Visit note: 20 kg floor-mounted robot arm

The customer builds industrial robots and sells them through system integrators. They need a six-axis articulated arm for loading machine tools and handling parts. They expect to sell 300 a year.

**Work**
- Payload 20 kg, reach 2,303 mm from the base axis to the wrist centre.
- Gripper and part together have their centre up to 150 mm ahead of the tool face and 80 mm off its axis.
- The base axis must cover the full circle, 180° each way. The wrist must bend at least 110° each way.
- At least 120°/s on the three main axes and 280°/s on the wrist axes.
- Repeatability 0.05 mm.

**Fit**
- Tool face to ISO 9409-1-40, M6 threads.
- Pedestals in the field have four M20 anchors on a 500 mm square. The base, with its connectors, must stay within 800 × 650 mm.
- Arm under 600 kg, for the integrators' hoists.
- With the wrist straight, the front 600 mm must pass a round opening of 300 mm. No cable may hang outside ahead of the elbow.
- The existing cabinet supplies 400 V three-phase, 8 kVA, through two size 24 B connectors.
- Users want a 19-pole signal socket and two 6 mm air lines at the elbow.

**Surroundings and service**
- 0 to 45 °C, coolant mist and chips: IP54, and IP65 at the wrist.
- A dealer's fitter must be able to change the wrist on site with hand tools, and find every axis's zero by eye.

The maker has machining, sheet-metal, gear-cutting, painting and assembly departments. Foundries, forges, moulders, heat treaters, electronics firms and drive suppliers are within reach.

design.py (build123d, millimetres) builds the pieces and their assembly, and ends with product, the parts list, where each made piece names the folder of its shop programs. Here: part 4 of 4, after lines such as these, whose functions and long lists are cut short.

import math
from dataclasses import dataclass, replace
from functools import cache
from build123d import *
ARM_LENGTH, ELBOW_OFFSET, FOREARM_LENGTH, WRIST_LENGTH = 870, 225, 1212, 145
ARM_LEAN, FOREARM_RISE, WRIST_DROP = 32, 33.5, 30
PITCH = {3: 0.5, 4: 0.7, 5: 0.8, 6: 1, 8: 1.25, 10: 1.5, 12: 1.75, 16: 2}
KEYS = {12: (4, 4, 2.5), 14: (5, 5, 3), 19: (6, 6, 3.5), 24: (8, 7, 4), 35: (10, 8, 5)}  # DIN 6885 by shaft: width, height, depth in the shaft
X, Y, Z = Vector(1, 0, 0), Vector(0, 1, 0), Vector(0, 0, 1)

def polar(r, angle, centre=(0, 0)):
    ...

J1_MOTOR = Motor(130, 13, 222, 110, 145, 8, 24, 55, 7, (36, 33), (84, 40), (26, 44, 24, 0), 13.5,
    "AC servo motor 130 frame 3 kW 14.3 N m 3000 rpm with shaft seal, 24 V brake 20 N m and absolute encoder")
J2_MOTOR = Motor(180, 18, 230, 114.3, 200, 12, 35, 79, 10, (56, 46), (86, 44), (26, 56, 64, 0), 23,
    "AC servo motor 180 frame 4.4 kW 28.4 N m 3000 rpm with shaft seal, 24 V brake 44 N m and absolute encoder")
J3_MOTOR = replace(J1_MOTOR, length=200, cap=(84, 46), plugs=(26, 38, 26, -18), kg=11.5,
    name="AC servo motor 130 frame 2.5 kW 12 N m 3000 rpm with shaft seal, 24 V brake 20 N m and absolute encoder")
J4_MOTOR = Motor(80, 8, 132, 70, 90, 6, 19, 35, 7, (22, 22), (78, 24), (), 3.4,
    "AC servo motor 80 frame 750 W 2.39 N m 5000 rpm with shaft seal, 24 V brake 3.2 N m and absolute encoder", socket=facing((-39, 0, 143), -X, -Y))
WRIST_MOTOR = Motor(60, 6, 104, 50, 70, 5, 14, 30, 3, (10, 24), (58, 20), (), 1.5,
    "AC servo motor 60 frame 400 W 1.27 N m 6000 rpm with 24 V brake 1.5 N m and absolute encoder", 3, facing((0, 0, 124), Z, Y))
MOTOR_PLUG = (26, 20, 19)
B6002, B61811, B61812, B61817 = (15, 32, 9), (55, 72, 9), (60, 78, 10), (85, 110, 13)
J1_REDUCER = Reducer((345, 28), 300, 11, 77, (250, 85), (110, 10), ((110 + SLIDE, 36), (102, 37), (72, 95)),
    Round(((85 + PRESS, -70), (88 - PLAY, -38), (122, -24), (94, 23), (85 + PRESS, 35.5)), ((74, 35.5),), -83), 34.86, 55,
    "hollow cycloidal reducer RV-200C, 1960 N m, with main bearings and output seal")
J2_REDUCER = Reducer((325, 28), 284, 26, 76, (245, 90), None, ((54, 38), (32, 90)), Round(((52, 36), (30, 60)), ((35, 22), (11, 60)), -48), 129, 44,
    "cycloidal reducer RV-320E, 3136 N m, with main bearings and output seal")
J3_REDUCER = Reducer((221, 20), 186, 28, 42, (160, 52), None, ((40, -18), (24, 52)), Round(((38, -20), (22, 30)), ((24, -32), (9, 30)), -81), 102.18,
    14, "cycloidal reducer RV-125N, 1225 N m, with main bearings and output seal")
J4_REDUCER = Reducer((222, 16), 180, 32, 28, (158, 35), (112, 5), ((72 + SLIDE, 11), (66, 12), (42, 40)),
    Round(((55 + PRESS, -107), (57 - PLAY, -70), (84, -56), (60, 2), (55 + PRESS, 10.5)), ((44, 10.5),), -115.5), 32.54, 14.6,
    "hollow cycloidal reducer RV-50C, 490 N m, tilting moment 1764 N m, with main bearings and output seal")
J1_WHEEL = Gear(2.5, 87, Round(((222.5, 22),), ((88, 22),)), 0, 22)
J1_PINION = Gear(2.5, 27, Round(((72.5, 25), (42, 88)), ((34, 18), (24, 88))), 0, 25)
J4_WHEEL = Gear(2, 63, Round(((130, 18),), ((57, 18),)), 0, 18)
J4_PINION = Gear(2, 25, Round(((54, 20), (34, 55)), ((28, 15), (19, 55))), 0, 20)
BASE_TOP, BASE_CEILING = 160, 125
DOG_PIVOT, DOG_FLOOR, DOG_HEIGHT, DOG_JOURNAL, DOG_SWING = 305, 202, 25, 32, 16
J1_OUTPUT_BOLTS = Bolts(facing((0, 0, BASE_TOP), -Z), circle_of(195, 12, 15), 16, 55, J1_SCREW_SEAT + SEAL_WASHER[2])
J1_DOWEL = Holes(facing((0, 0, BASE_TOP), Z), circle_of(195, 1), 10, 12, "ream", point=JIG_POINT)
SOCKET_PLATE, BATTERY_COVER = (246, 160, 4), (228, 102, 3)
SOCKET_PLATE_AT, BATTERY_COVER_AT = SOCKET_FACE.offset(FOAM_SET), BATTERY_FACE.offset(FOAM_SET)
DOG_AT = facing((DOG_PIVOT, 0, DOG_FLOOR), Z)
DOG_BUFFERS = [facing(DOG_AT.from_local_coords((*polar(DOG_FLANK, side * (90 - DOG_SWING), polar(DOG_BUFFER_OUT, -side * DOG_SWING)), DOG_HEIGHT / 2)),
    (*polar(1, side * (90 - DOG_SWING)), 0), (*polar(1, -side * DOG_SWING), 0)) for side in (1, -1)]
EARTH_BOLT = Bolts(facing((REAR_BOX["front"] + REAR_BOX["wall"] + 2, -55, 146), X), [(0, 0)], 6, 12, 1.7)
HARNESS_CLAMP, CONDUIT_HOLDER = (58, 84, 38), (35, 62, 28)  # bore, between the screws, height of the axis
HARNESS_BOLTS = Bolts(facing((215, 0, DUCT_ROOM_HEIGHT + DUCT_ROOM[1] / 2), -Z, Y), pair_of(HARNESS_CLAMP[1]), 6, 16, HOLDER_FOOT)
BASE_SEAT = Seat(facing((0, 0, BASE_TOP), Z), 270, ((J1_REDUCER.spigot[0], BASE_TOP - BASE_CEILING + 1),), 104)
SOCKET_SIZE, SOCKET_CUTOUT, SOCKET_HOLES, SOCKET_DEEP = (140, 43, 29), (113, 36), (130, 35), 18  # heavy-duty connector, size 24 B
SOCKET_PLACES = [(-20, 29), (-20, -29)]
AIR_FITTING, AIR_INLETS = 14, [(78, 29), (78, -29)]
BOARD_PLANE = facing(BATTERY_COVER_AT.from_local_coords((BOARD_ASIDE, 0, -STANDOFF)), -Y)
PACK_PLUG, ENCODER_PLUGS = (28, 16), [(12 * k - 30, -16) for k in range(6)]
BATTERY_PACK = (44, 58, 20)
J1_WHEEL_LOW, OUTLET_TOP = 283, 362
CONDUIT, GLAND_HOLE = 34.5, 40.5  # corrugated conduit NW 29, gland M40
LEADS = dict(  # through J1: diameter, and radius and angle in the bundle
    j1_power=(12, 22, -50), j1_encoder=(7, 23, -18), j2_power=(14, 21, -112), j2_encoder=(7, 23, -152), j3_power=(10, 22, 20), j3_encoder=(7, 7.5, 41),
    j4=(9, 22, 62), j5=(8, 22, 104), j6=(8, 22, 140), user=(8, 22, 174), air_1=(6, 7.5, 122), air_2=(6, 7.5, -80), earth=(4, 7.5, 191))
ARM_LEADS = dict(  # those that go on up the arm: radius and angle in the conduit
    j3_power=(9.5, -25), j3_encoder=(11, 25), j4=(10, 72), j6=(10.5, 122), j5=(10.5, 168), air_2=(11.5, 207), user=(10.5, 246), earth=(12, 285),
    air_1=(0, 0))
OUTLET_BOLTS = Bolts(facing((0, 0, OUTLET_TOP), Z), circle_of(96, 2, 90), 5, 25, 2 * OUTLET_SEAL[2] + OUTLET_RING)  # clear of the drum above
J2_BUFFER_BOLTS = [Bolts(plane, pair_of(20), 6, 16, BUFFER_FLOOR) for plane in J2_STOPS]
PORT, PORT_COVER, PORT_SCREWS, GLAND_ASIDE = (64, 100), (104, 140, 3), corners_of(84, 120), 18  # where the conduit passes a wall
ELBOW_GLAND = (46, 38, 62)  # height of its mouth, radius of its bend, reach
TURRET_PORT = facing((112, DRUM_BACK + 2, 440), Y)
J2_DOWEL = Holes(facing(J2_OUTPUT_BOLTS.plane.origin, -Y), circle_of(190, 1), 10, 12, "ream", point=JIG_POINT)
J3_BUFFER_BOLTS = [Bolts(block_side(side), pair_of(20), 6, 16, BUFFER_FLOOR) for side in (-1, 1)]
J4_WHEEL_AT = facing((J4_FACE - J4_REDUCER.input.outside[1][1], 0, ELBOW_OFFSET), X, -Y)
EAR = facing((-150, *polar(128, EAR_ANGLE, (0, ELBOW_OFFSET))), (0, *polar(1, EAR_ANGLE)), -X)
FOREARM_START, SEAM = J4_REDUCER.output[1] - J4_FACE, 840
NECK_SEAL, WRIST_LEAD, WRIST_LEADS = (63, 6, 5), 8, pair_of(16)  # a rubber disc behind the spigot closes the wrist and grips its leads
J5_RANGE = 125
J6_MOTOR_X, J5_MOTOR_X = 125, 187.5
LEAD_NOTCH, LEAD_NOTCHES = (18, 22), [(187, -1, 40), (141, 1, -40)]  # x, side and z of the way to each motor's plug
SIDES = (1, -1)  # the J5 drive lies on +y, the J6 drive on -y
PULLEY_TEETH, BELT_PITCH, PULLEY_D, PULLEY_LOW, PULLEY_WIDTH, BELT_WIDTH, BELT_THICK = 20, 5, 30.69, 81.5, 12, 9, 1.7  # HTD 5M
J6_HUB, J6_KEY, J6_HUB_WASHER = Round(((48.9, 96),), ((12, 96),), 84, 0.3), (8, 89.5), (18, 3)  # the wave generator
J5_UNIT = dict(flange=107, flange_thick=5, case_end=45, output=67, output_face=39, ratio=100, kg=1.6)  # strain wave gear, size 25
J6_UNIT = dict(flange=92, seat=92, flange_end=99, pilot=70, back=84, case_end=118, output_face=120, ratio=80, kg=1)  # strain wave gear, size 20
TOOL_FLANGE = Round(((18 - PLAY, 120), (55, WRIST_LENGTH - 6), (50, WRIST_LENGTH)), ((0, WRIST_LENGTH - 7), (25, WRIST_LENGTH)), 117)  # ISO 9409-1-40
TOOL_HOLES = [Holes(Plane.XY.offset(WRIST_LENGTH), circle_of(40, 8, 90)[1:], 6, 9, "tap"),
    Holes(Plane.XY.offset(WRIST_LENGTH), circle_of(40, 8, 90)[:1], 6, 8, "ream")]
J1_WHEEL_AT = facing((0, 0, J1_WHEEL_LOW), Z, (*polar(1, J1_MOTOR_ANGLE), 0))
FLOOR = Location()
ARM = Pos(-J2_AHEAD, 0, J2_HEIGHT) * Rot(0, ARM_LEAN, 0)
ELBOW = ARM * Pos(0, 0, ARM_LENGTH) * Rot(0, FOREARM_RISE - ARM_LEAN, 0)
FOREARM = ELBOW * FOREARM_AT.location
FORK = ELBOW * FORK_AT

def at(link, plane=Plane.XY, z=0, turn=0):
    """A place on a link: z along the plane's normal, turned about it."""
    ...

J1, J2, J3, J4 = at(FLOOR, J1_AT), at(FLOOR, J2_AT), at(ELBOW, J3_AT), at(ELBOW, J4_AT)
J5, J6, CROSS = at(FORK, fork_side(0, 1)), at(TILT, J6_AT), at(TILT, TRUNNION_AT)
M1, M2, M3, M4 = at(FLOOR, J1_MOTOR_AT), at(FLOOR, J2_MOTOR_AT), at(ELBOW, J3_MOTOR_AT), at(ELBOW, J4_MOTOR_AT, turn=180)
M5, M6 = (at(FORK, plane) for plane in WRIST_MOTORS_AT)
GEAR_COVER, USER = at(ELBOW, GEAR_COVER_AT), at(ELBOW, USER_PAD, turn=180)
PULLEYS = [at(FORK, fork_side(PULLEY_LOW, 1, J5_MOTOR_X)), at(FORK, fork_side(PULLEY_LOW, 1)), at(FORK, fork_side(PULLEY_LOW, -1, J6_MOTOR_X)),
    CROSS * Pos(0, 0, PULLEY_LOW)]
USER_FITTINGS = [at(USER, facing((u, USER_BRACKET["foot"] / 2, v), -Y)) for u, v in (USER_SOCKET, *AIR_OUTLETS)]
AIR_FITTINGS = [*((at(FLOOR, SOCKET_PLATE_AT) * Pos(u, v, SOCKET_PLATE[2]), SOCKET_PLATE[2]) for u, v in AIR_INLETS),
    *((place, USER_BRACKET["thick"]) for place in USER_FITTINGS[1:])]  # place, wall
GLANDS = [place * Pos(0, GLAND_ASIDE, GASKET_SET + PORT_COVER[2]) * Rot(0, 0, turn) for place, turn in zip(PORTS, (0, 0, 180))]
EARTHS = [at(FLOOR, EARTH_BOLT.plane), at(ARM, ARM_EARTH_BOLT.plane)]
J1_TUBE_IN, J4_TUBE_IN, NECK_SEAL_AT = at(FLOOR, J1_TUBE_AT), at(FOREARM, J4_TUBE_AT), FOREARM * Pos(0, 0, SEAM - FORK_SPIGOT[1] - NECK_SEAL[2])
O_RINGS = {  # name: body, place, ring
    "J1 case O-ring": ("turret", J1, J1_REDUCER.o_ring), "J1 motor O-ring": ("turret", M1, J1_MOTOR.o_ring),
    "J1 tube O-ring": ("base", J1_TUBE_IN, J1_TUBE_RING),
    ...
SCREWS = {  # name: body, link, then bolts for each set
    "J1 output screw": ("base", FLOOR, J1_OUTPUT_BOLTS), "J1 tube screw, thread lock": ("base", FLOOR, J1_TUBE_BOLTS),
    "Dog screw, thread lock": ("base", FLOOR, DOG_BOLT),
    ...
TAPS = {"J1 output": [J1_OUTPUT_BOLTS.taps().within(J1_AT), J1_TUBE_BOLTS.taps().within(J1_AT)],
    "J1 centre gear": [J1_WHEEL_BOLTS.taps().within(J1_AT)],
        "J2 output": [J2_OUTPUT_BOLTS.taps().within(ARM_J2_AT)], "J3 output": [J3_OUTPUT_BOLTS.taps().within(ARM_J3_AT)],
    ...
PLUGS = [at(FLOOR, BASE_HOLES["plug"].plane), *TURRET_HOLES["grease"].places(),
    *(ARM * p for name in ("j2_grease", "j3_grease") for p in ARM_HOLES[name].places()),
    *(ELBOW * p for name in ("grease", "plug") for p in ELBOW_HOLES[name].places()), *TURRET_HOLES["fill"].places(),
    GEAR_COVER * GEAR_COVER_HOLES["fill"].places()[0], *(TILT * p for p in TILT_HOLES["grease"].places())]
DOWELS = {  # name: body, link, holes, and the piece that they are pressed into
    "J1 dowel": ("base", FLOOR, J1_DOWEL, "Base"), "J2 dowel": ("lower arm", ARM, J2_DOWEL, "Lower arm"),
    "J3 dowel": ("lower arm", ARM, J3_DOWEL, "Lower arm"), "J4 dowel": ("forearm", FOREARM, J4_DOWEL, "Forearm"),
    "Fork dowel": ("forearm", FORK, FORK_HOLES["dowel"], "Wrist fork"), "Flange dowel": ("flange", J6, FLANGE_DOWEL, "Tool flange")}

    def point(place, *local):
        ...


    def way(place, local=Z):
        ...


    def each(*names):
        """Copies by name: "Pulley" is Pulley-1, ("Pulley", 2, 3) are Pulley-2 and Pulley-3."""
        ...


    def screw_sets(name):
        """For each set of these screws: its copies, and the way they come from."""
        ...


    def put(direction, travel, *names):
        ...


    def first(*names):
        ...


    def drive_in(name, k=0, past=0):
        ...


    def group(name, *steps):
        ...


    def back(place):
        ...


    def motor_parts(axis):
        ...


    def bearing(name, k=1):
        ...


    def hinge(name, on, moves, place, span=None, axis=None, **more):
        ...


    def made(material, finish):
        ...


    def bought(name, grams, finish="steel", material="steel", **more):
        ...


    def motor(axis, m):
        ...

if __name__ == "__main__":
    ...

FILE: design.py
    def reducer(axis, r, input_name, case=0.35, output=0.54, bearing=0.04):
        shares = {"case": case, "output": output, "main bearing": bearing, input_name: r.input.volume * 7.8e-6 / r.kg}
        return {f"{axis} {part}": bought(f"{r.name}, ratio {r.ratio}", round(r.kg * 1000 * share), "blackened steel" if part == "case" else "steel")
            for part, share in shares.items()}

    def strain_wave(axis, unit, name):
        return {f"{axis} {part}": bought(f"{name}, ratio {unit['ratio']}", round(unit["kg"] * 1000 * share), "blackened steel")
            for part, share in (("case", 0.6), ("output", 0.23), ("wave generator", 0.13))}

    def ball_bearing(name, number, size, grams):
        return {f"{name} {ring}": bought(f"ball bearing {number} {size[0]}x{size[1]}x{size[2]}", grams / 2) for ring in ("inner", "outer")}

    def seal(size, grams):
        return bought(f"radial lip seal {size} FKM", grams, "black rubber", "rubber FKM")

    def male(d, pitch, length):
        return [{"male": True, "d": d, "pitch": pitch, "from": [0, 0, 0], "to": [0, 0, -length]}]

    def female(d, pitch, length=5):
        return [{**male(d, pitch, length)[0], "male": False}]

    WHITE, BLACK, IRON, GEAR_STEEL = "#f2f2f0 paint", "#242426 paint", "ductile iron", "case-hardening steel 16MnCr5"
    pieces = {
        **{name: made(IRON, WHITE) for name in ("Base", "Turret", "Lower arm", "Elbow")},
        **{name: made("aluminium A356", WHITE) for name in ("Forearm", "Wrist fork", "Tilting body", "Wrist cover")},
        **{name: made(GEAR_STEEL, "steel") for name in ("J1 wheel", "J1 pinion", "J4 wheel", "J4 pinion")},
        **{name: made("steel C45", "blackened steel")
            for name in ("J1 pinion washer", "J4 pinion washer", "J1 cable tube", "J4 cable tube", "Trunnion")},
        **{name: made("mild steel S235", WHITE) for name in ("Socket plate", "Battery cover", "Port cover", "J4 clamp ring")},
        **{name: made("rubber NBR", "black rubber") for name in ("Gear gasket", "Port gasket", "Outlet seal", "Neck seal")},
        **{name: made("foam", "black foam") for name in ("Base gasket", "Socket gasket", "Battery gasket", "Hatch gasket")},  # closed-cell EPDM
        **{name: made("structural steel S355", WHITE) for name in ("Stop dog", "Outlet ring")},
        "Dog pin": made("alloy steel 42CrMo4", "blackened steel"),
        "Gear cover": made("aluminium 6061-T6", WHITE), "Bearing cartridge": made("aluminium 6061-T6", "aluminium"),
        **{name: made("alloy steel 42CrMo4", "steel") for name in ("Bevel shaft", "J6 shaft")},
        **{name: made("mild steel S235", "zinc steel") for name in ("Dog washer", "J6 hub washer")},
        **{name: made("stainless steel 304", "stainless steel") for name in ("Trunnion shim", "Cartridge shim")},
        "Hatch cover": made("steel DC01", WHITE), "J1 tube liner": made("acetal (POM)", "black plastic"), "Dog buffer": made("TPU", "#e8e8e4 plastic"),
        "Collar": made("steel C45", "blackened steel"), "Tool flange": made("alloy steel 42CrMo4", "blackened steel"),
        "Motor plate": made("mild steel S235", "zinc steel"),
        "Base cover": made("steel DC01", "zinc steel"), "User bracket": made("mild steel S235", BLACK),
        "Zero mark": made("stainless steel 304", "stainless steel"), "Cable guard": made("acetal (POM)", "black plastic"),
        "Buffer": made("TPU", "#e8e8e4 plastic"), "Cover gasket": made("rubber NBR", "#d8d8d4 rubber"), "Battery board": made("FR4", "green")}
    for name, piece in pieces.items():
        piece["folder"] = name.lower().replace(" ", "_")
    pieces |= {
        **motor("J1", J1_MOTOR), **motor("J2", J2_MOTOR), **motor("J3", J3_MOTOR), **motor("J4", J4_MOTOR), **motor("Wrist", WRIST_MOTOR),
        **reducer("J1", J1_REDUCER, "centre gear"), **reducer("J2", J2_REDUCER, "input gear"), **reducer("J3", J3_REDUCER, "input gear"),
        **reducer("J4", J4_REDUCER, "centre gear", 0.28, 0.6, 0.026),
        **strain_wave("J5", J5_UNIT, "strain wave reducer size 25 with crossed roller bearing and sealed input shaft"),
        **strain_wave("J6", J6_UNIT, "strain wave reducer size 20 with crossed roller bearing and keyed input hub"),
        **ball_bearing("J1 wheel bearing", 61817, B61817, 270), **ball_bearing("J4 wheel bearing", 61811, B61811, 83),
        **ball_bearing("J5 support bearing", 61812, B61812, 105), **ball_bearing("Shaft bearing", "6002-2RS", B6002, 30),
        **{name: {"bought": f"ORING {ring.bore:g}x{ring.cord}"} for name, (_, _, ring) in O_RINGS.items()},
        "J1 tube seal": seal("70x90x10", 40), "J4 tube seal": seal("40x52x7", 12), "J5 seal": seal("86x100x8", 30),
        "Trunnion seal": seal("65x85x8", 30), "Flange seal": seal("55x70x8", 20),
        **{f"{axis} key": bought(f"parallel key DIN 6885 A {KEYS[m.shaft][0]}x{KEYS[m.shaft][1]}x{m.key[0]}",
            round(KEYS[m.shaft][0] * KEYS[m.shaft][1] * m.key[0] / 135, 1))
            for axis, m in (("J1", J1_MOTOR), ("J2", J2_MOTOR), ("J3", J3_MOTOR), ("J4", J4_MOTOR), ("Wrist", WRIST_MOTOR))},
        "J6 key": bought(f"parallel key DIN 6885 A 4x4x{J6_KEY[0]}", 0.9),
        "Pulley": bought(f"timing pulley HTD 5M {PULLEY_TEETH} teeth with two flanges, bore 14 with keyway", 18, "aluminium", "aluminium"),
        "Driven pulley": bought(f"timing pulley HTD 5M {PULLEY_TEETH} teeth without flanges, bore 14 with keyway", 16, "aluminium", "aluminium"),
        "Pulley screw, thread lock": {"bought": "ISO4026 M4x6"},
        "Blanking screw, thread lock": {"bought": "ISO4026 M8x10"},
        **{f"{axis} belt": bought(f"timing belt HTD 5M {2 * centres + PULLEY_TEETH * BELT_PITCH:.0f} x {BELT_WIDTH}", 16, "black rubber", "rubber CR")
            for axis, centres in (("J5", J5_MOTOR_X), ("J6", J6_MOTOR_X))},
        **{name: bought(f"spiral mitre bevel gear module 1.5, 20 teeth, {hand} hand, carburised, hardened and ground", 45)
            for name, hand in (("Mitre gear", "right"), ("J6 mitre gear", "left"))},
        "Cross pin": bought("coiled spring pin ISO 8750 3x24", 1, "steel", "spring steel"),
        **{name: {"bought": f"ISO2338 {holes.d}x{2 * holes.depth}"} for name, (_, _, holes, _) in DOWELS.items()},
        "J1 seal washer": bought("bonded seal M16, 16.7x24x1.5, steel with NBR lip", 2, "zinc steel"),
        "Circlip": bought("circlip DIN 471 15x1", 0.7, "blackened steel", "spring steel", flexible=True),
        "Base socket": bought("heavy-duty modular connector socket size 24 B, 12 poles 690 V 40 A, 20 poles 500 V 16 A and earth, coded, "
            "in bulkhead housing with gasket", 300, "grey paint", "aluminium"),
        "Signal socket": bought("heavy-duty connector socket size 24 B, 108 poles 250 V 10 A and earth, coded, in bulkhead housing with gasket", 260,
            "grey paint", "aluminium"),
        "Earth lug": bought("ring cable lug M6", 1, "brass", "copper"),
        "Earth washer": bought("serrated lock washer DIN 6798 A 6.4", 0.3, "zinc steel"),
        "Battery pack": bought("encoder battery pack 3 x ER14505 3.6 V 7.8 Ah, a diode to each cell, in holder", 70, "black plastic", "PA6"),
        "Harness clamp": bought("cable clamp 58 mm with rubber insert and snap lid", 60, "black plastic", "PA6"),
        "Standoff": bought("tapped spacer M3 x 8", 1, "brass", "brass"),
        "Conduit holder": bought("conduit holder NW 29 with end seal and snap lid", 25, "black plastic", "PA6"),
        "Conduit gland": bought("divisible conduit gland M40 for NW 29, with seal and strain relief", 35, "black plastic", "PA6",
            threads=male(40, 1.5, 12)),
        "Elbow gland": bought("divisible conduit gland M40 for NW 29, 90 degree bend, with seal and strain relief", 60, "black plastic", "PA6",
            threads=male(40, 1.5, 12)),
        "Gland nut": bought("divisible locknut M40x1.5", 8, "black plastic", "PA6", threads=female(40, 1.5)),
        "User socket": bought("circular socket M30 19 poles with cap", 60, "#3a3a3c paint", "zinc", threads=male(30, 1.5, 11)),
        "User socket nut": bought("locknut M30x1.5", 14, "nickel", "brass", threads=female(30, 1.5)),
        "Air fitting": bought("bulkhead push-in air fitting 6 mm", 18, "#3a3a3c paint", "brass", threads=male(AIR_FITTING, 1, 12)),
        "Air fitting nut": bought("locknut M14x1", 4, "nickel", "brass", threads=female(AIR_FITTING, 1)),
        "Drain plug": bought("screw plug M10 with thread sealant", 8, "blackened steel", threads=male(10, PITCH[10], 8)),
        "Grease plug": bought("screw plug M8 with thread sealant", 5, "blackened steel", threads=male(8, PITCH[8], 8)),
        **{name: {"bought": f"ISO4762 M{b.size}x{b.length}", "finish": "blackened steel"} for name, (_, _, b, *_) in SCREWS.items()}}
    pieces["Earth screw, lock washer"]["finish"] = pieces["Arm earth screw, lock washer"]["finish"] = "zinc steel"
    for name, patterns in TAPS.items():
        pieces[name]["threads"] = [thread for holes in patterns for thread in holes.threads()]

    bodies = {
        "base": [], "stop dog": each("Stop dog", ("Dog buffer", 1, 2)),
        "turret": each("Turret", ("Outlet seal", 1, 2), "Outlet ring", "J1 case", ("J1 main bearing", 1, 2), "J1 wheel bearing outer", "J1 tube seal",
            *motor_parts("J1")[:3], *motor_parts("J2")[:3], "J2 case", ("J2 main bearing", 1, 2),
                       ("Buffer", 1, 2), ("Zero mark", 2), "Port gasket", "Port cover", "Conduit gland", "Gland nut", ("Grease plug", 1, 2, 10)),
        "J1 wheel": each("J1 centre gear", "J1 wheel", ("J1 wheel bearing inner", 1, 2)),
        "J1 rotor": each("J1 rotor", "J1 key", "J1 pinion", "J1 pinion washer"), "J2 rotor": each("J2 rotor", "J2 key", "J2 input gear"),
        "lower arm": each("Lower arm", "J2 output", "J3 output", ("Buffer", 3, 4), ("Port gasket", 2, 3), ("Port cover", 2, 3),
            ("Elbow gland", 1, 2), ("Gland nut", 2, 3), ("Grease plug", 3, 4, 5, 6), ("Zero mark", 3), ("Earth washer", 2), ("Earth lug", 2)),
        "elbow": each("Elbow", "J3 case", ("J3 main bearing", 1, 2), *motor_parts("J3")[:3], "J4 case", ("J4 main bearing", 1, 2), "J4 clamp ring",
            "Gear gasket", "Gear cover", "J4 wheel bearing outer", "J4 tube seal", "Cable guard",
                      *motor_parts("J4")[:3], "User bracket", "User socket", "User socket nut", ("Air fitting", 3, 4), ("Air fitting nut", 3, 4),
                      "Conduit holder", ("Grease plug", 7, 8, 9, 11)),
        "J3 rotor": each("J3 rotor", "J3 key", "J3 input gear"), "J4 wheel": each("J4 centre gear", "J4 wheel", ("J4 wheel bearing inner", 1, 2)),
        "J4 rotor": each("J4 rotor", "J4 key", "J4 pinion", "J4 pinion washer"),
        "forearm": each("Forearm", "J4 output", "J4 cable tube", ("J4 wheel bearing outer", 2), "Hatch gasket", "Hatch cover", "Neck seal", "Wrist fork",
            *((name, 1, 2) for name in ("Cover gasket", "Wrist cover", "Motor plate", *motor_parts("Wrist")[:3])), "J5 belt", "J6 belt", "J5 case",
            "Trunnion", "Trunnion shim", "J5 support bearing inner", ("Shaft bearing outer", 1, 2)),
        "J5 rotor": each("Wrist rotor", "Wrist key", "Pulley", "Pulley screw, thread lock"),
        "J5 input": each("J5 wave generator", ("Wrist key", 3), "Driven pulley", ("Pulley screw, thread lock", 2)),
        "J6 rotor": each(("Wrist rotor", 2), ("Wrist key", 2), ("Pulley", 2), ("Pulley screw, thread lock", 3)),
        "cross shaft": each("Bevel shaft", "Mitre gear", "Cross pin", "Circlip", ("Shaft bearing inner", 1, 2), ("Wrist key", 4), ("Driven pulley", 2),
            ("Pulley screw, thread lock", 4)),
        "wrist": each("Tilting body", "J5 output", "J5 seal", "J5 support bearing outer", "Trunnion seal", "Bearing cartridge",
            ("Shaft bearing outer", 3, 4), "Cartridge shim", "J6 case", "Collar", "Flange seal", ("Grease plug", 12, 13)),
        "J6 input": each("J6 shaft", "J6 mitre gear", ("Cross pin", 2), ("Circlip", 2), ("Shaft bearing inner", 3, 4), "J6 key", "J6 wave generator",
            "J6 hub washer"),
        "flange": each("J6 output", "Tool flange")}
    for name, (body, *_) in SCREWS.items():
        bodies[body] += [copy for copies, _, _ in screw_sets(name) for copy in copies]
    for name, (body, *_) in (O_RINGS | DOWELS).items():
        bodies[body] += each(name)

    def ring_on(name, sense=1, travel=10):
        return put(way(O_RINGS[f"{name} O-ring"][1], Z * sense), travel, f"{name} O-ring")

    def bevel_group(k, place, shaft, gear, housing, shim, key, *more):
        """A shaft with its mitre gear. Each bearing is pressed on by its inner ring, and slides in the housing."""
        return group(f"bevel set {k}", first(shaft), put(back(place), 20, gear), put(way(place, X), 30, ("Cross pin", k)),
            put(way(place), 80, *bearing("Shaft bearing", 2 * k - 1)), put(way(place), 80, housing),
            put(way(place), 40, *bearing("Shaft bearing", 2 * k)), put(way(place), 30, ("Circlip", k)), put(way(place, X), 10, key),
            put(back(place), 70, shim), *more)

    def centre_gear_group(axis, place):
        """Both bearings are pressed on by their inner rings, and slide into their seats."""
        return group(f"{axis} gear", first(f"{axis} centre gear"), put(back(place), 60, f"{axis} wheel"), drive_in(f"{axis} wheel screw, thread lock"),
            put(back(place), 20, *bearing(f"{axis} wheel bearing", 1)), put(way(place), 20, *bearing(f"{axis} wheel bearing", 2)))

    def dowel_in(name):
        _, link, holes, _ = DOWELS[f"{name} dowel"]
        return put(way(at(link, holes.plane)), holes.depth + 5, f"{name} dowel")

    def earth_on(k, screw):
        return [put(way(EARTHS[k - 1]), 140, (name, k)) for name in ("Earth washer", "Earth lug")] + [drive_in(screw, past=130)]

    def wrist_motor_group(k, place):
        return group(f"wrist motor {k}", first(*((name, k) for name in motor_parts("Wrist"))), put(back(place), 40, ("Motor plate", k)),
            drive_in("Wrist motor screw, thread lock", k - 1, WRIST_MOTOR.length + 20), put(way(place, X), 10, ("Wrist key", k)))

    def pulley_on(k):
        name = "Pulley" if k % 2 else "Driven pulley"
        return [put(way(PULLEYS[k - 1]), 20, (name, (k + 1) // 2)), put(way(PULLEYS[k - 1], -X), 14, ("Pulley screw, thread lock", k))]

    def motor_group(axis, place, pinion=False):
        if pinion:
            geared = [put(back(place), 60, f"{axis} pinion"), put(back(place), 20, f"{axis} pinion washer"),
                drive_in(f"{axis} pinion screw, thread lock")]
        else:
            geared = [put(back(place), 80, f"{axis} input gear"), drive_in(f"{axis} input screw, thread lock")]
        return group(f"{axis} motor", first(*motor_parts(axis)), ring_on(f"{axis} motor", -1), put(way(place, X), 12, f"{axis} key"), *geared)

    def port_on(k):
        cover = group(f"port {k}", first(("Port cover", k)), put(Y, 20, ("Elbow gland", k - 1) if k > 1 else "Conduit gland"),
            put(-Y, 15, ("Gland nut", k)))
        return [put(Y, 10, ("Port gasket", k)), cover, put(Y, 30, f"@port {k}")]

    def buffers_on(name, link, sets, number):
        return [step for k, b in enumerate(sets) for step in (put(way(at(link, b.plane)), 20, ("Buffer", number + k)), drive_in(name, k))]

    def tube_in(axis, place):
        return [group(f"{axis} tube", first(f"{axis} cable tube"), ring_on(f"{axis} tube", 1, 200)), put(back(place), 210, f"@{axis} tube"),
            drive_in(f"{axis} tube screw, thread lock")]

    def fitting(name, k, place):
        return [put(way(place), 15, (name, k)), put(back(place), 12, (f"{name} nut", k))]

    def plugs(*numbers):
        return [put(way(PLUGS[k]), 12, ("Grease plug", k)) for k in numbers]

    def unit(axis):
        return first(f"{axis} case", f"{axis} output", (f"{axis} main bearing", 1, 2)), ring_on(f"{axis} case", -1, 40)

    order = [
        first("Base"), put(Z, 50, "Dog pin"),
        group("dog", first("Stop dog"), *(put(plane.z_dir, 10, ("Dog buffer", k)) for k, plane in enumerate(DOG_BUFFERS, 1))), put(Z, 30, "@dog"),
        put(Z, 10, "Dog washer"), drive_in("Dog screw, thread lock"), put(-X, 10, "Zero mark"), drive_in("J1 mark screw, thread lock"),
        put(way(PLUGS[0]), 40, "Drain plug"), put(Z, 15, ("Blanking screw, thread lock", 1, 2, 3, 4)), dowel_in("J1"), put(-Z, 140, "Harness clamp"),
        drive_in("Harness screw, thread lock"), *earth_on(1, "Earth screw, lock washer"),
        group("J1 drive", *unit("J1"), ring_on("J1 inner", 1, 15), ring_on("J1 outer"), centre_gear_group("J1", J1), put(Z, 60, "@J1 gear"),
            *tube_in("J1", J1_TUBE_IN), put(Z, 230, "J1 tube liner")),
        group("turret", first("Turret"), put(-Z, 185, "J1 tube seal"), put(-Z, 220, "@J1 drive"), drive_in("J1 case screw")),
        put(Z, 60, "@turret"), put(-Z, 130, ("J1 seal washer", *range(1, len(J1_OUTPUT_BOLTS.points) + 1))), drive_in("J1 output screw"),
        motor_group("J1", M1, True), put(Z, 110, "@J1 motor"), drive_in("J1 motor screw, thread lock", past=270),
        *plugs(1, 2, 10), group("J2 drive", *unit("J2"), ring_on("J2 output")), put(Y, 70, "@J2 drive"), drive_in("J2 case screw"),
        *buffers_on("J2 buffer screw, thread lock", FLOOR, J2_BUFFER_BOLTS, 1), put(Z, 10, ("Zero mark", 2)), drive_in("J2 mark screw, thread lock"),
        group("lower arm", first("Lower arm"), *buffers_on("J3 buffer screw, thread lock", ARM, J3_BUFFER_BOLTS, 3), put(-Y, 10, ("Zero mark", 3)),
            drive_in("J3 mark screw, thread lock"), dowel_in("J2"), dowel_in("J3")),
        put(Y, 120, "@lower arm"), drive_in("J2 output screw"), motor_group("J2", M2), put(-Y, 280, "@J2 motor"),
        drive_in("J2 motor screw, thread lock", past=280),
        group("elbow", first("Elbow"), group("J3 drive", *unit("J3"), ring_on("J3 output")), put(Y, 120, "@J3 drive"), drive_in("J3 case screw"),
            *plugs(7, 8, 9),
              group("J4 drive", *unit("J4"), ring_on("J4 inner"), ring_on("J4 outer"), *tube_in("J4", J4_TUBE_IN)),
              put(way(J4), 190, "@J4 drive"), put(way(J4), 45, "J4 clamp ring"), drive_in("J4 case screw")),
        put(-Y, 60, "@elbow"), drive_in("J3 output screw"), motor_group("J3", M3), put(-Y, 150, "@J3 motor"),
        drive_in("J3 motor screw, thread lock", past=250),
        bevel_group(1, CROSS, "Bevel shaft", "Mitre gear", "Trunnion", "Trunnion shim", ("Wrist key", 4), ring_on("Trunnion", -1, 65)),
        bevel_group(2, J6, "J6 shaft", "J6 mitre gear", "Bearing cartridge", "Cartridge shim", "J6 key"),
        wrist_motor_group(1, M5), wrist_motor_group(2, M6),
        # the bare tilting body lies on the press's table with its reducer side
        group("tilting body", first("Tilting body"), put(-Y, 30, *bearing("J5 support bearing")), put(-Y, 15, "Trunnion seal"), put(Y, 15, "J5 seal"),
            *plugs(12, 13)),
        group("J6 drive", first("J6 case", "J6 output"), ring_on("J6 rear", -1), ring_on("J6 front", 1, 20),
            group("flange", first("Tool flange"), dowel_in("Flange")), put(way(J6), 15, "@flange"), drive_in("Flange screw, thread lock", past=20)),
        group("J5 drive", first("J5 case", "J5 output", "J5 wave generator"), ring_on("J5 case", -1, 35)),

        group("forearm", first("Wrist fork"), put(way(J6), 160, "@tilting body"), put(Y, 60, "@J5 drive"), drive_in("Cheek screw, thread lock", 0),
              drive_in("J5 output screw, thread lock", past=120), put(way(J6), 110, "@bevel set 2"),
              drive_in("Cartridge screw, thread lock"), {**put(-Y, 100, "@bevel set 1"), "lead": 180, "at": point(CROSS)},  # its gear rolls into mesh
              drive_in("Cheek screw, thread lock", 1),
              put(way(J6), 40, "J6 wave generator"), put(way(J6), 20, "J6 hub washer"), drive_in("J6 hub screw, thread lock"),
              put(way(J6), 40, "@J6 drive"), put(way(J6), 60, "Collar"), drive_in("Collar screw"), put(way(J6), 30, "Flange seal"),
              {"put": ["@wrist motor 1"], "path": [list(Vector(way(FORK, -X)) * 30), [0, 160, 0]]}, drive_in("Motor plate screw, thread lock", 0),
              put(-Y, 160, "@wrist motor 2"), drive_in("Motor plate screw, thread lock", 1),
              put(way(J5, X), 8, ("Wrist key", 3)), *pulley_on(1), *pulley_on(2), *pulley_on(3), *pulley_on(4),
              # each belt is hooked round its motor's pulley, slid on to the plain one, and tightened in the motor plate's slots with a spring gauge
              {"put": each("J5 belt", "J6 belt"), "in_place": "wound"},
              # the J5 and J6 leads go in now, contacts first, through their notches and the neck; they are plugged on and laid in the neck seal,
              # and are led on through the forearm, the J4 tube and each piece that goes over it
              *(step for k, side in enumerate(SIDES)
                  for step in (put(side * Y, 25, ("Cover gasket", k + 1)), put(side * Y, 25, ("Wrist cover", k + 1)),
                  drive_in("Cover screw, thread lock", k))),
              dowel_in("Fork"), put(back(J4), 10, "Neck seal"), put(back(J4), 20, "Forearm"), drive_in("Fork screw"), dowel_in("J4")),
        put(way(J4), 30, "@forearm"), drive_in("J4 output screw", past=120), centre_gear_group("J4", J4), put(back(J4), 190, "@J4 gear"),
        group("gear cover", first("Gear cover"), put(back(J4), 15, "J4 tube seal"), *plugs(11)),
        put(back(J4), 40, "Gear gasket"), put(back(J4), 50, "@gear cover"), drive_in("Gear cover screw, thread lock"),
        put(back(J4), 50, "Cable guard"), drive_in("Guard screw, thread lock"), motor_group("J4", M4, True), put(back(J4), 80, "@J4 motor"),
        drive_in("J4 motor screw, thread lock", past=160), drive_in("Lobe screw, thread lock", past=160),
        put(way(USER), 10, "User bracket"), drive_in("Bracket screw, thread lock"), *fitting("User socket", 1, USER_FITTINGS[0]),
        *fitting("Air fitting", 3, USER_FITTINGS[1]), *fitting("Air fitting", 4, USER_FITTINGS[2]),
        put(way(at(ELBOW, EAR)), 10, "Conduit holder"), drive_in("Elbow holder screw, thread lock"), *plugs(3, 4, 5, 6),
        # the J5 and J6 leads are drawn down to the base, and the others up from its rear window, plug by plug; the slit seals and divisible
        # glands close round them. The base is closed from below once their loop lies in the dome and their clamp is shut
        put(-Z, 20, "Base gasket"), put(-Z, 20, "Base cover"), drive_in("Base cover screw, thread lock"),
        *({"put": each(name), "path": [[0, 0, 30], [30, 16, 0], [300, 0, 0]]} for name in ("Outlet seal", ("Outlet seal", 2), "Outlet ring")),
        drive_in("Outlet screw, thread lock", past=400), *port_on(1),
        drive_in("Turret port screw, thread lock"), *earth_on(2, "Arm earth screw, lock washer"),
        put(Y, 10, "Hatch gasket"), put(Y, 10, "Hatch cover"), drive_in("Hatch screw, thread lock"),
        *(step for k in (2, 3) for step in (*port_on(k), drive_in("Port screw, thread lock", k - 2))),
        group("socket plate", first("Socket plate"), put(X, 25, "Base socket", "Signal socket"), drive_in("Socket screw, thread lock"),
            *(step for k in (1, 2) for step in fitting("Air fitting", k, AIR_FITTINGS[k - 1][0]))),
        put(X, 30, "Socket gasket"), put(X, 50, "@socket plate"), drive_in("Socket plate screw, thread lock"),
        group("battery", first("Battery cover"), put(-Y, 10, ("Standoff", 1, 2, 3, 4)), drive_in("Standoff screw, thread lock"),
            put(-Y, 10, "Battery board"), drive_in("Board screw, thread lock"), put(-Y, 10, "Battery pack"), drive_in("Battery screw, thread lock")),
        put(Y, 10, "Battery gasket"), put(Y, 40, "@battery"), drive_in("Battery cover screw, thread lock")]

    def via(body, link, *spots):
        """Points of a cable on one body: each a place and a direction in the link's coordinates."""
        return [[body, point(link, *p), way(link, Vector(*d))] for p, d in spots]

    def into(body, place, m, encoder):
        return via(body, place, (tuple(m.plug_mouth(encoder)), (0, -1, 0)))

    def at_mouth(place, sense):
        """A conduit's end in an elbow gland."""
        high, _, reach = ELBOW_GLAND
        return via("lower arm", place, *(((0, y, high), (0, sense, 0)) for y in (reach - 20, reach + 2)[::sense]))

    def into_plug(body, place, m):
        return via(body, at(place, m.socket), ((MOTOR_PLUG[0] / 2, 0, MOTOR_PLUG[2] - 7), (-1, 0, 0)))

    INSERTS, HARNESS = SOCKET_PLATE_AT.offset(SOCKET_PLATE[2] - SOCKET_DEEP), HARNESS_BOLTS.plane.offset(HARNESS_CLAMP[2]).origin
    POWER, SIGNAL = (v for _, v in SOCKET_PLACES)

    def from_socket(u, v, z=0):
        return via("base", INSERTS.location, ((u, v, z), (0, 0, -1)))

    # the bundle's way from the clamp, in a slack loop under the dome: it gives the leads a metre of free length for the twist of J1
    DOME_LOOP = [*((HARNESS + (along, 0, 0), 180) for along in (14, -14)), (Vector(110, -95, 72), 232), (Vector(-60, -185, 52), 180),
        (Vector(-175, -85, 52), 90), (Vector(-88, 0, 52), 0)]  # place, heading
    OUTLET_ABOVE = OUTLET_TOP + OUTLET_BOLTS.grip

    def up_j1(name, start):
        """Through the harness clamp, round the loop and up the J1 tube to the outlet seal."""
        x, y = polar(*LEADS[name][1:])
        loop = ((tuple(place + Vector(*polar(y, heading + 90), -x)), (*polar(1, heading), 0)) for place, heading in DOME_LOOP)
        return start + via("base", FLOOR, *loop, ((x, y, 140), (0, 0, 1))) + via("turret", FLOOR,
            *(((x, y, z), (0, 0, 1)) for z in (OUTLET_TOP - 2, OUTLET_ABOVE)))

    def cable(d, *runs, finish="black rubber"):
        return {"d": d, "finish": finish, "through": [spot for run in runs for spot in run]}

    def lead(name, *runs):
        return cable(LEADS[name][0], *runs, finish={"air": "black plastic", "ear": "green plastic"}.get(name[:3], "black rubber"))

    def in_gland(body, k, name, sense):
        """Where a lead enters or leaves the conduit, behind a gland's nut."""
        u, v = polar(*ARM_LEADS[name])
        return via(body, GLANDS[k], *(((u, v, z), (0, 0, sense)) for z in (-14, 6)[::sense]))

    def to_conduit(name, start):
        (x, y), v = polar(*LEADS[name][1:]), polar(*ARM_LEADS[name])[1]
        level = TURRET_PORT.origin.Z - GLAND_ASIDE - v
        return lead(name, up_j1(name, start), via("turret", FLOOR, ((x + 38, y + 5, level + 2), (1, 0.2, 0.15))), in_gland("turret", 0, name, 1))

    def up_arm(name):
        u, v = polar(*ARM_LEADS[name])
        return lead(name, in_gland("lower arm", 1, name, -1),
            via("lower arm", ARM, ((u, 252 - v, 366), (0, -0.1, 1)), ((u, 216 - v, 566), (0, -0.1, 1))),
            via("lower arm", GLANDS[2], *(((-u, v, z), (0, 0, 1)) for z in (-14, 6))))

    BRANCH = at(ELBOW, EAR) * Pos(0, 0, CONDUIT_HOLDER[2])

    def from_conduit(name):
        u, v = polar(*ARM_LEADS[name])
        return via("elbow", BRANCH, ((u, 14, v), (0, 1, 0)))

    STARTS = dict(j1_power=(-44, POWER), j2_power=(-62, POWER), j3_power=(-28, POWER), j4=(-14, POWER), j5=(-2, POWER), j6=(10, POWER),
        earth=(26, POWER), j1_encoder=(-44, SIGNAL), j2_encoder=(-62, SIGNAL), j3_encoder=(-28, SIGNAL), user=(22, SIGNAL),
        air_1=(*AIR_INLETS[0], 6), air_2=(*AIR_INLETS[1], 6))  # on the socket plate

    def motor_lead(name, *runs):
        return lead(name, up_j1(name, from_socket(*STARTS[name])), *runs)

    # Supply, from the cabinet through the two base sockets; its stop circuit takes the torque off all drives and lets the brakes close.
    #   3 x 400 V from six fused servo drives, rated / peak: J1 and J3 8 / 24 A on a 40 A contact a phase, J2 14 / 42 A on two,
    #     J4 3 / 9 A, J5 and J6 1.7 / 5 A on 16 A contacts; base socket, one power lead a motor
    #   24 V 5 A from the brake outputs: six 16 A contacts and two for their return; a pair in each power lead
    #   earth: the core in each power lead earths the motor and the link that carries it; base and lower arm have a wire and a screw of their own
    #   5 V 1.5 A and serial data from the drives' encoder inputs: signal socket, 8 poles and one encoder lead a motor, with its winding sensor
    #   3.6 V 0.4 mA from the battery pack through the fuse on the battery board, to the signal socket: a pair in each encoder lead
    #   24 V 2 A user signals (19 poles of the signal socket) and two air lines of 6 bar: up the arm, to the bracket on the elbow
    # J4, J5 and J6 have one hybrid lead each, whose encoder cores branch to the signal socket behind the harness clamp.
    # Each lead is one torsion cable from socket to plug, with no splice. Two loops of divisible conduit guard them across J2 and J3;
    # their lengths inside it are not drawn
    cables = [
        cable(CONDUIT, via("turret", GLANDS[0], *(((0, 0, z), (0, 0, 1)) for z in (10, 36))),
            via("turret", FLOOR, ((116, 322, 400), (-0.14, 1, -0.1)), ((-30, 474, 398), (-1, 0.12, 0.15))),
            via("lower arm", ARM, ((22, 432, 10), (-0.6, -0.3, 0.8))), at_mouth(GLANDS[1], -1)),
        cable(CONDUIT, at_mouth(GLANDS[2], 1), via("lower arm", ARM, ((4, 338, 830), (0.05, -0.12, 1))),
            via("elbow", ELBOW, ((-54, 280, 104), (-0.6, -0.35, 0.75)), ((-150, 215, 232), (-0.28, -0.53, 0.82))),
            via("elbow", BRANCH, ((0, -12, 0), (0, 1, 0)), ((0, 14, 0), (0, 1, 0)))),
        motor_lead("j1_power",
            via("turret", FLOOR, ((60, -26, 440), (0.8, -0.1, 0.6)), ((165, -62, 515), (0.6, -0.4, 0.7)), ((195, -128, 575), (-0.1, -0.9, 0.15))),
            into("turret", M1, J1_MOTOR, False)),
        motor_lead("j1_encoder",
            via("turret", FLOOR, ((70, -14, 425), (0.8, -0.1, 0.6)), ((165, -50, 550), (0.4, -0.3, 0.8)), ((180, -122, 619), (-0.2, -0.9, 0.1))),
            into("turret", M1, J1_MOTOR, True)),
        motor_lead("j2_power", via("turret", FLOOR, ((-30, -68, 440), (-0.5, -0.8, 0.3))),
            into("turret", M2, J2_MOTOR, False)),
        motor_lead("j2_encoder", via("turret", FLOOR, ((-26, -70, 447), (-0.1, -0.8, 0.4)), ((-70, -180, 463), (-0.8, -0.6, 0))),
            into("turret", M2, J2_MOTOR, True)),
        *(to_conduit(name, from_socket(*STARTS[name])) for name in ARM_LEADS),
        *(cable(4, from_socket(STARTS[name][0], SIGNAL), up_j1(name, [])[:1]) for name in ("j4", "j5", "j6")),
        *(up_arm(name) for name in ARM_LEADS if name != "earth"),
        lead("earth", in_gland("lower arm", 1, "earth", -1), via("lower arm", ARM, ((30, 258, 360), (0.2, -0.6, 0.8)), ((18, 220, 396), (-0.7, -0.7, 0))),
            via("lower arm", EARTHS[1], ((-17, 0, EARTH_BOLT.grip + 2), (1, 0, 0)))),
        lead("j3_power", from_conduit("j3_power"), via("elbow", ELBOW, ((-96, 32, 350), (0.9, -0.1, -0.3)), ((-56, 76, 270), (0.3, 0.1, -1)),
            ((10, 76, 172), (0.8, 0, -0.6)), ((92, 72, 100), (0.7, -0.2, -0.7)), ((124, -6, 6), (-0.3, -0.9, -0.2)),
            ((74, -110, -52), (-0.2, -0.7, -0.7)), ((30, -160, -71), (-1, -0.4, 0)), ((-56, -192, -70), (-1, 0, 0.1))),
            into("elbow", M3, J3_MOTOR, False)),
        lead("j3_encoder", from_conduit("j3_encoder"), via("elbow", ELBOW, ((-96, 49, 358), (0.9, 0, -0.3)), ((-54, 87, 272), (0.3, 0.1, -1)),
            ((14, 87, 176), (0.8, 0, -0.6)), ((96, 83, 104), (0.7, -0.2, -0.7)), ((130, -6, 16), (-0.3, -0.9, -0.1)),
            ((73, -130, 4), (-0.1, -1, -0.1)), ((72, -210, -4), (-0.1, -1, -0.3)), ((53, -238, -32), (-0.6, -0.2, -0.75)),
            ((16, -240, -48), (-1, 0, -0.1)), ((-44, -241, -48), (-1, 0, 0.1))), into("elbow", M3, J3_MOTOR, True)),
        lead("j4", from_conduit("j4"), via("elbow", ELBOW, ((-80, 10, 352), (1, -0.4, -0.2)), ((40, -26, 300), (0.7, -0.2, -0.7))),
            into_plug("elbow", M4, J4_MOTOR)),
        *(lead(name, from_conduit(name),
            via("elbow", ELBOW, ((-80, 22 + v, 358), (1, -0.2, -0.1)), ((28, v, 285), (0, 0, -1)), ((-26, v, ELBOW_OFFSET), (-1, 0, 0))),
            via("forearm", FOREARM, ((v, 0, 250), (0, 0, 1)), ((v, 0, SEAM - 30), (0, 0, 1))),
            via("forearm", FORK, ((330, v, 0), (-1, 0, 0)), ((x + 34, side * 8, over), (-1, 0, z / 200)),
                ((x, side * 48, z + math.copysign(5, z)), (0, side, 0))), into_plug("forearm", place, WRIST_MOTOR))
          for name, (v, _), (x, side, z), over, place in zip(("j5", "j6"), WRIST_LEADS, LEAD_NOTCHES, (36, -45), (M5, M6))),
        *(lead(name, from_conduit(name),
            via("elbow", ELBOW, ((-135 + u, -10, 358), (0.2, -1, -0.1)), ((-112 + u, -128, 310), (0.1, -0.7, -0.7))),
            via("elbow", place, ((0, 0, -11), (0, 0, 1))))
          for name, u, place in zip(("user", "air_1", "air_2"), (6, -3, -9), USER_FITTINGS)),
        cable(4, from_socket(-72, POWER), via("base", FLOOR, ((330, -100, 128), (-0.8, -0.3, 0.1))),
            via("base", EARTHS[0], ((-17, 0, EARTH_BOLT.grip + 2), (1, 0, 0))), finish="green plastic"),
        *(cable(1.6, via("base", BATTERY_COVER_AT.location, ((-42 - pin, 16, -BATTERY_PACK[2]), (0, 0, -1)), ((-18, 16, pin - 46), (1, 0, 0))),
            via("base", BOARD_PLANE.location, ((PACK_PLUG[0] + 2.5 - pin, PACK_PLUG[1], 8), (0, 0, -1))), finish=finish)
          for pin, finish in ((2.5, "red plastic"), (0, "black plastic"))),
        *(cable(2.5, via("base", BOARD_PLANE.location, ((u + 1, v, 7), (0, 0, 1))),
            via("base", FLOOR, ((20, 150 + 3 * k, 60), (0.7, -0.7, 0)), ((200, 40 + 3 * k, 50), (1, -0.2, 0))),
            via("base", INSERTS.location, ((4 * k - 45, SIGNAL - 9, 0), (0, 0, 1))), finish="grey plastic")
          for k, (u, v) in enumerate(ENCODER_PLUGS))]

    def dowel_hole(holes):
        return {"at": list(holes.places(-3)[0].position), "size": "H7", "position": 0.1}

    J1_RATIO, J4_RATIO = J1_WHEEL.teeth / J1_PINION.teeth, J4_WHEEL.teeth / J4_PINION.teeth
    J3_POSE, FLANGE_RECESS = FOREARM_RISE - ARM_LEAN, TOOL_FLANGE.inside[-1][0] / 2
    product = {
        "name": "six-axis industrial robot arm, 20 kg, 2303 mm reach",
        "yearly": 300,
        "pieces": pieces,
        "bodies": bodies,
        # lip seals, spring pins and dowels are drawn at their seats' size: the oversize that holds them is their makers'
        # each ball bearing is pressed by one ring only; the other slides in its seat
        "joins": [*([f"{name}-{k}", host, "press"] for name, k, host in (
            ("J1 tube liner", 1, "J1 cable tube-1"), ("J1 tube seal", 1, "Turret-1"), ("J4 tube seal", 1, "Gear cover-1"), ("J5 seal", 1, "Tilting body-1"),
            ("Trunnion seal", 1, "Tilting body-1"), ("Flange seal", 1, "Collar-1"),
            *((f"{axis} wheel bearing inner", k, f"{axis} centre gear-1") for axis in ("J1", "J4") for k in (1, 2)),
            ("J5 support bearing outer", 1, "Tilting body-1"), ("Cross pin", 1, "Bevel shaft-1"), ("Cross pin", 2, "J6 shaft-1"),
            *((name, 1, f"{host}-1") for name, (*_, host) in DOWELS.items()),
            *(("Shaft bearing inner", k, "Bevel shaft-1" if k < 3 else "J6 shaft-1") for k in (1, 2, 3, 4)))),
            ["Dog pin-1", "Base-1", "glue"], *([f"Dog buffer-{k}", "Stop dog-1", "glue"] for k in (1, 2))],  # retaining compound; polyurethane adhesive
        "joints": [  # the ranges of J1 to J6 are the controller's; past them J1 meets its dog, J2 and J3 their buffers, and J5 the fork
            hinge("J1", "base", "turret", J1, [-180, 180], list(Z)),
            hinge("J2", "turret", "lower arm", J2, [-135 - ARM_LEAN, 90 - ARM_LEAN]),
            hinge("J3", "lower arm", "elbow", J3, [-80 - J3_POSE, 170 - J3_POSE]),
            hinge("J4", "elbow", "forearm", J4, [-180, 180]),
            hinge("J5", "forearm", "wrist", J5, [WRIST_DROP - J5_RANGE, WRIST_DROP + J5_RANGE]),
            hinge("J6", "wrist", "flange", J6 * Pos(0, 0, J6_UNIT["output_face"]), [-360, 360]),
            hinge("J1 stop", "base", "stop dog", at(FLOOR, DOG_AT), [-DOG_SWING, DOG_SWING]),
            hinge("J1 wheel", "turret", "J1 wheel", at(FLOOR, J1_WHEEL_AT)), hinge("J1 rotor", "turret", "J1 rotor", M1),
            hinge("J2 rotor", "turret", "J2 rotor", M2), hinge("J3 rotor", "elbow", "J3 rotor", M3, axis=way(J3)),
            hinge("J4 wheel", "elbow", "J4 wheel", at(ELBOW, J4_WHEEL_AT)), hinge("J4 rotor", "elbow", "J4 rotor", M4),
            hinge("J5 input", "forearm", "J5 input", PULLEYS[1]), hinge("J5 rotor", "forearm", "J5 rotor", PULLEYS[0]),
            # the cross shaft runs in the forearm's trunnion, on the J5 axis; counted from the wrist, its angle is that of its mitre gear
            hinge("J6 input", "wrist", "J6 input", J6 * Pos(0, 0, 50)), hinge("cross shaft", "wrist", "cross shaft", CROSS * Pos(0, 0, 50)),
            hinge("J6 rotor", "forearm", "J6 rotor", PULLEYS[2])],
        "followers": [{"joint": "J1 stop", "between": ["Stop dog-1", "Turret-1"], "pushed": True}],
        "couples": [
            {"follows": "J1 wheel", "drive": "J1", "ratio": -J1_REDUCER.ratio, "between": each("J1 centre gear", "J1 output"), "unit": True},
            {"follows": "J1 rotor", "drive": "J1 wheel", "ratio": -J1_RATIO, "between": each("J1 pinion", "J1 wheel")},
            {"follows": "J2 rotor", "drive": "J2", "ratio": -J2_REDUCER.ratio, "between": each("J2 input gear", "J2 output"), "unit": True},
            {"follows": "J3 rotor", "drive": "J3", "ratio": -J3_REDUCER.ratio, "between": each("J3 input gear", "J3 output"), "unit": True},
            {"follows": "J4 wheel", "drive": "J4", "ratio": -J4_REDUCER.ratio, "between": each("J4 centre gear", "J4 output"), "unit": True},
            {"follows": "J4 rotor", "drive": "J4 wheel", "ratio": -J4_RATIO, "between": each("J4 pinion", "J4 wheel")},
            {"follows": "J5 input", "drive": "J5", "ratio": -J5_UNIT["ratio"], "between": each("J5 wave generator", "J5 output"), "unit": True},
            {"follows": "J5 rotor", "drive": "J5 input", "between": ["Pulley-1", "Driven pulley-1"], "belt": "J5 belt-1"},
            {"follows": "J6 input", "drive": "J6", "ratio": -J6_UNIT["ratio"], "between": each("J6 wave generator", "J6 output"), "unit": True},
            {"follows": "cross shaft", "drive": "J6 input", "ratio": -1, "between": ["Mitre gear-1", "J6 mitre gear-1"]},
            # the J6 motor also turns by the angle of J5, which the controller adds
            {"follows": "J6 rotor", "drive": "cross shaft", "between": ["Pulley-2", "Driven pulley-2"], "belt": "J6 belt-1"}],
        "drives": [  # the motor's torque x ratio x efficiency, or the reducer's rating where that is less
            {"joint": "J1", "by": each("J1 motor", "J1 rotor"), "rated": 1280, "peak": 3850, "speed": 158, "brake": True},
            {"joint": "J2", "by": each("J2 motor", "J2 rotor"), "rated": 3100, "peak": 7800, "speed": 139, "brake": True},
            {"joint": "J3", "by": each("J3 motor", "J3 rotor"), "rated": 1040, "peak": 3060, "speed": 170, "brake": True},
            {"joint": "J4", "by": each("J4 motor", "J4 rotor"), "rated": 157, "peak": 470, "speed": 360, "brake": True},
            {"joint": "J5", "by": each("Wrist motor", "Wrist rotor"), "rated": 87, "peak": 204, "speed": 330, "brake": True},
            {"joint": "J6", "by": each(("Wrist motor", 2), ("Wrist rotor", 2)), "rated": 44, "peak": 96, "speed": 450, "brake": True, "with": "J5"}],
        "tools": [{"on": "Tool flange-1", "at": point(J6, 0, 0, WRIST_LENGTH), "payload_kg": 20}],
        "cables": cables,
        "order": order,
        "show": [
            {"move": {"J1": -60, "J2": -62, "J3": -12, "J5": -20}, "seconds": 1.4},
            {"move": {"J2": -82, "J3": -2, "J5": -10, "J6": 90}, "seconds": 0.8},
            {"move": {"J1": 0, "J2": -35, "J3": 10, "J4": 170, "J5": 75, "J6": -90}, "seconds": 1.3},
            {"move": {"J1": 125, "J2": -75, "J3": -10, "J4": 0, "J5": -8, "J6": -280}, "seconds": 1.6},
            {"move": {"J1": 0, "J2": 0, "J3": 0, "J5": 0, "J6": 0}, "seconds": 1.5}],
        "tolerances": {
            "Base": {"datums": [[BASE_SEAT.face / 2 - 10, 0, BASE_TOP], [J1_REDUCER.spigot[0] / 2, 0, BASE_TOP - 5],
                [DOG_PIVOT + DOG_JOURNAL / 2, 0, DOG_FLOOR - 5]], "features": [dowel_hole(J1_DOWEL)]},
            "Lower arm": {"datums": [[0, J2_DOWEL.plane.origin.Y, J2_REDUCER.output[0] / 2 - 5],
                [0, J2_DOWEL.plane.origin.Y - 3, J2_REDUCER.output[0] / 2]], "features": [dowel_hole(J2_DOWEL)]},
            "Tool flange": {"datums": [[FLANGE_RECESS + 10, 0, J6_UNIT["output_face"]], [TOOL_FLANGE.outside[0][0] / 2, 0, TOOL_FLANGE.start + 2]],
                "features": [  # ISO 9409-1
                {"at": [FLANGE_RECESS, 0, WRIST_LENGTH - 3], "size": "H7"},
                {"at": [TOOL_FLANGE.outside[-1][0] / 2, 0, WRIST_LENGTH - 3], "size": "h8"},
                {"at": list(TOOL_HOLES[1].places(-3)[0].position), "size": "H7"}]}},
        "stands": False,
        "mounted": ["Base-1"],
        "spec": {"grams": 502000, "volts": 400, "watts": 8000, "ip": 54, "celsius": [0, 45]}}
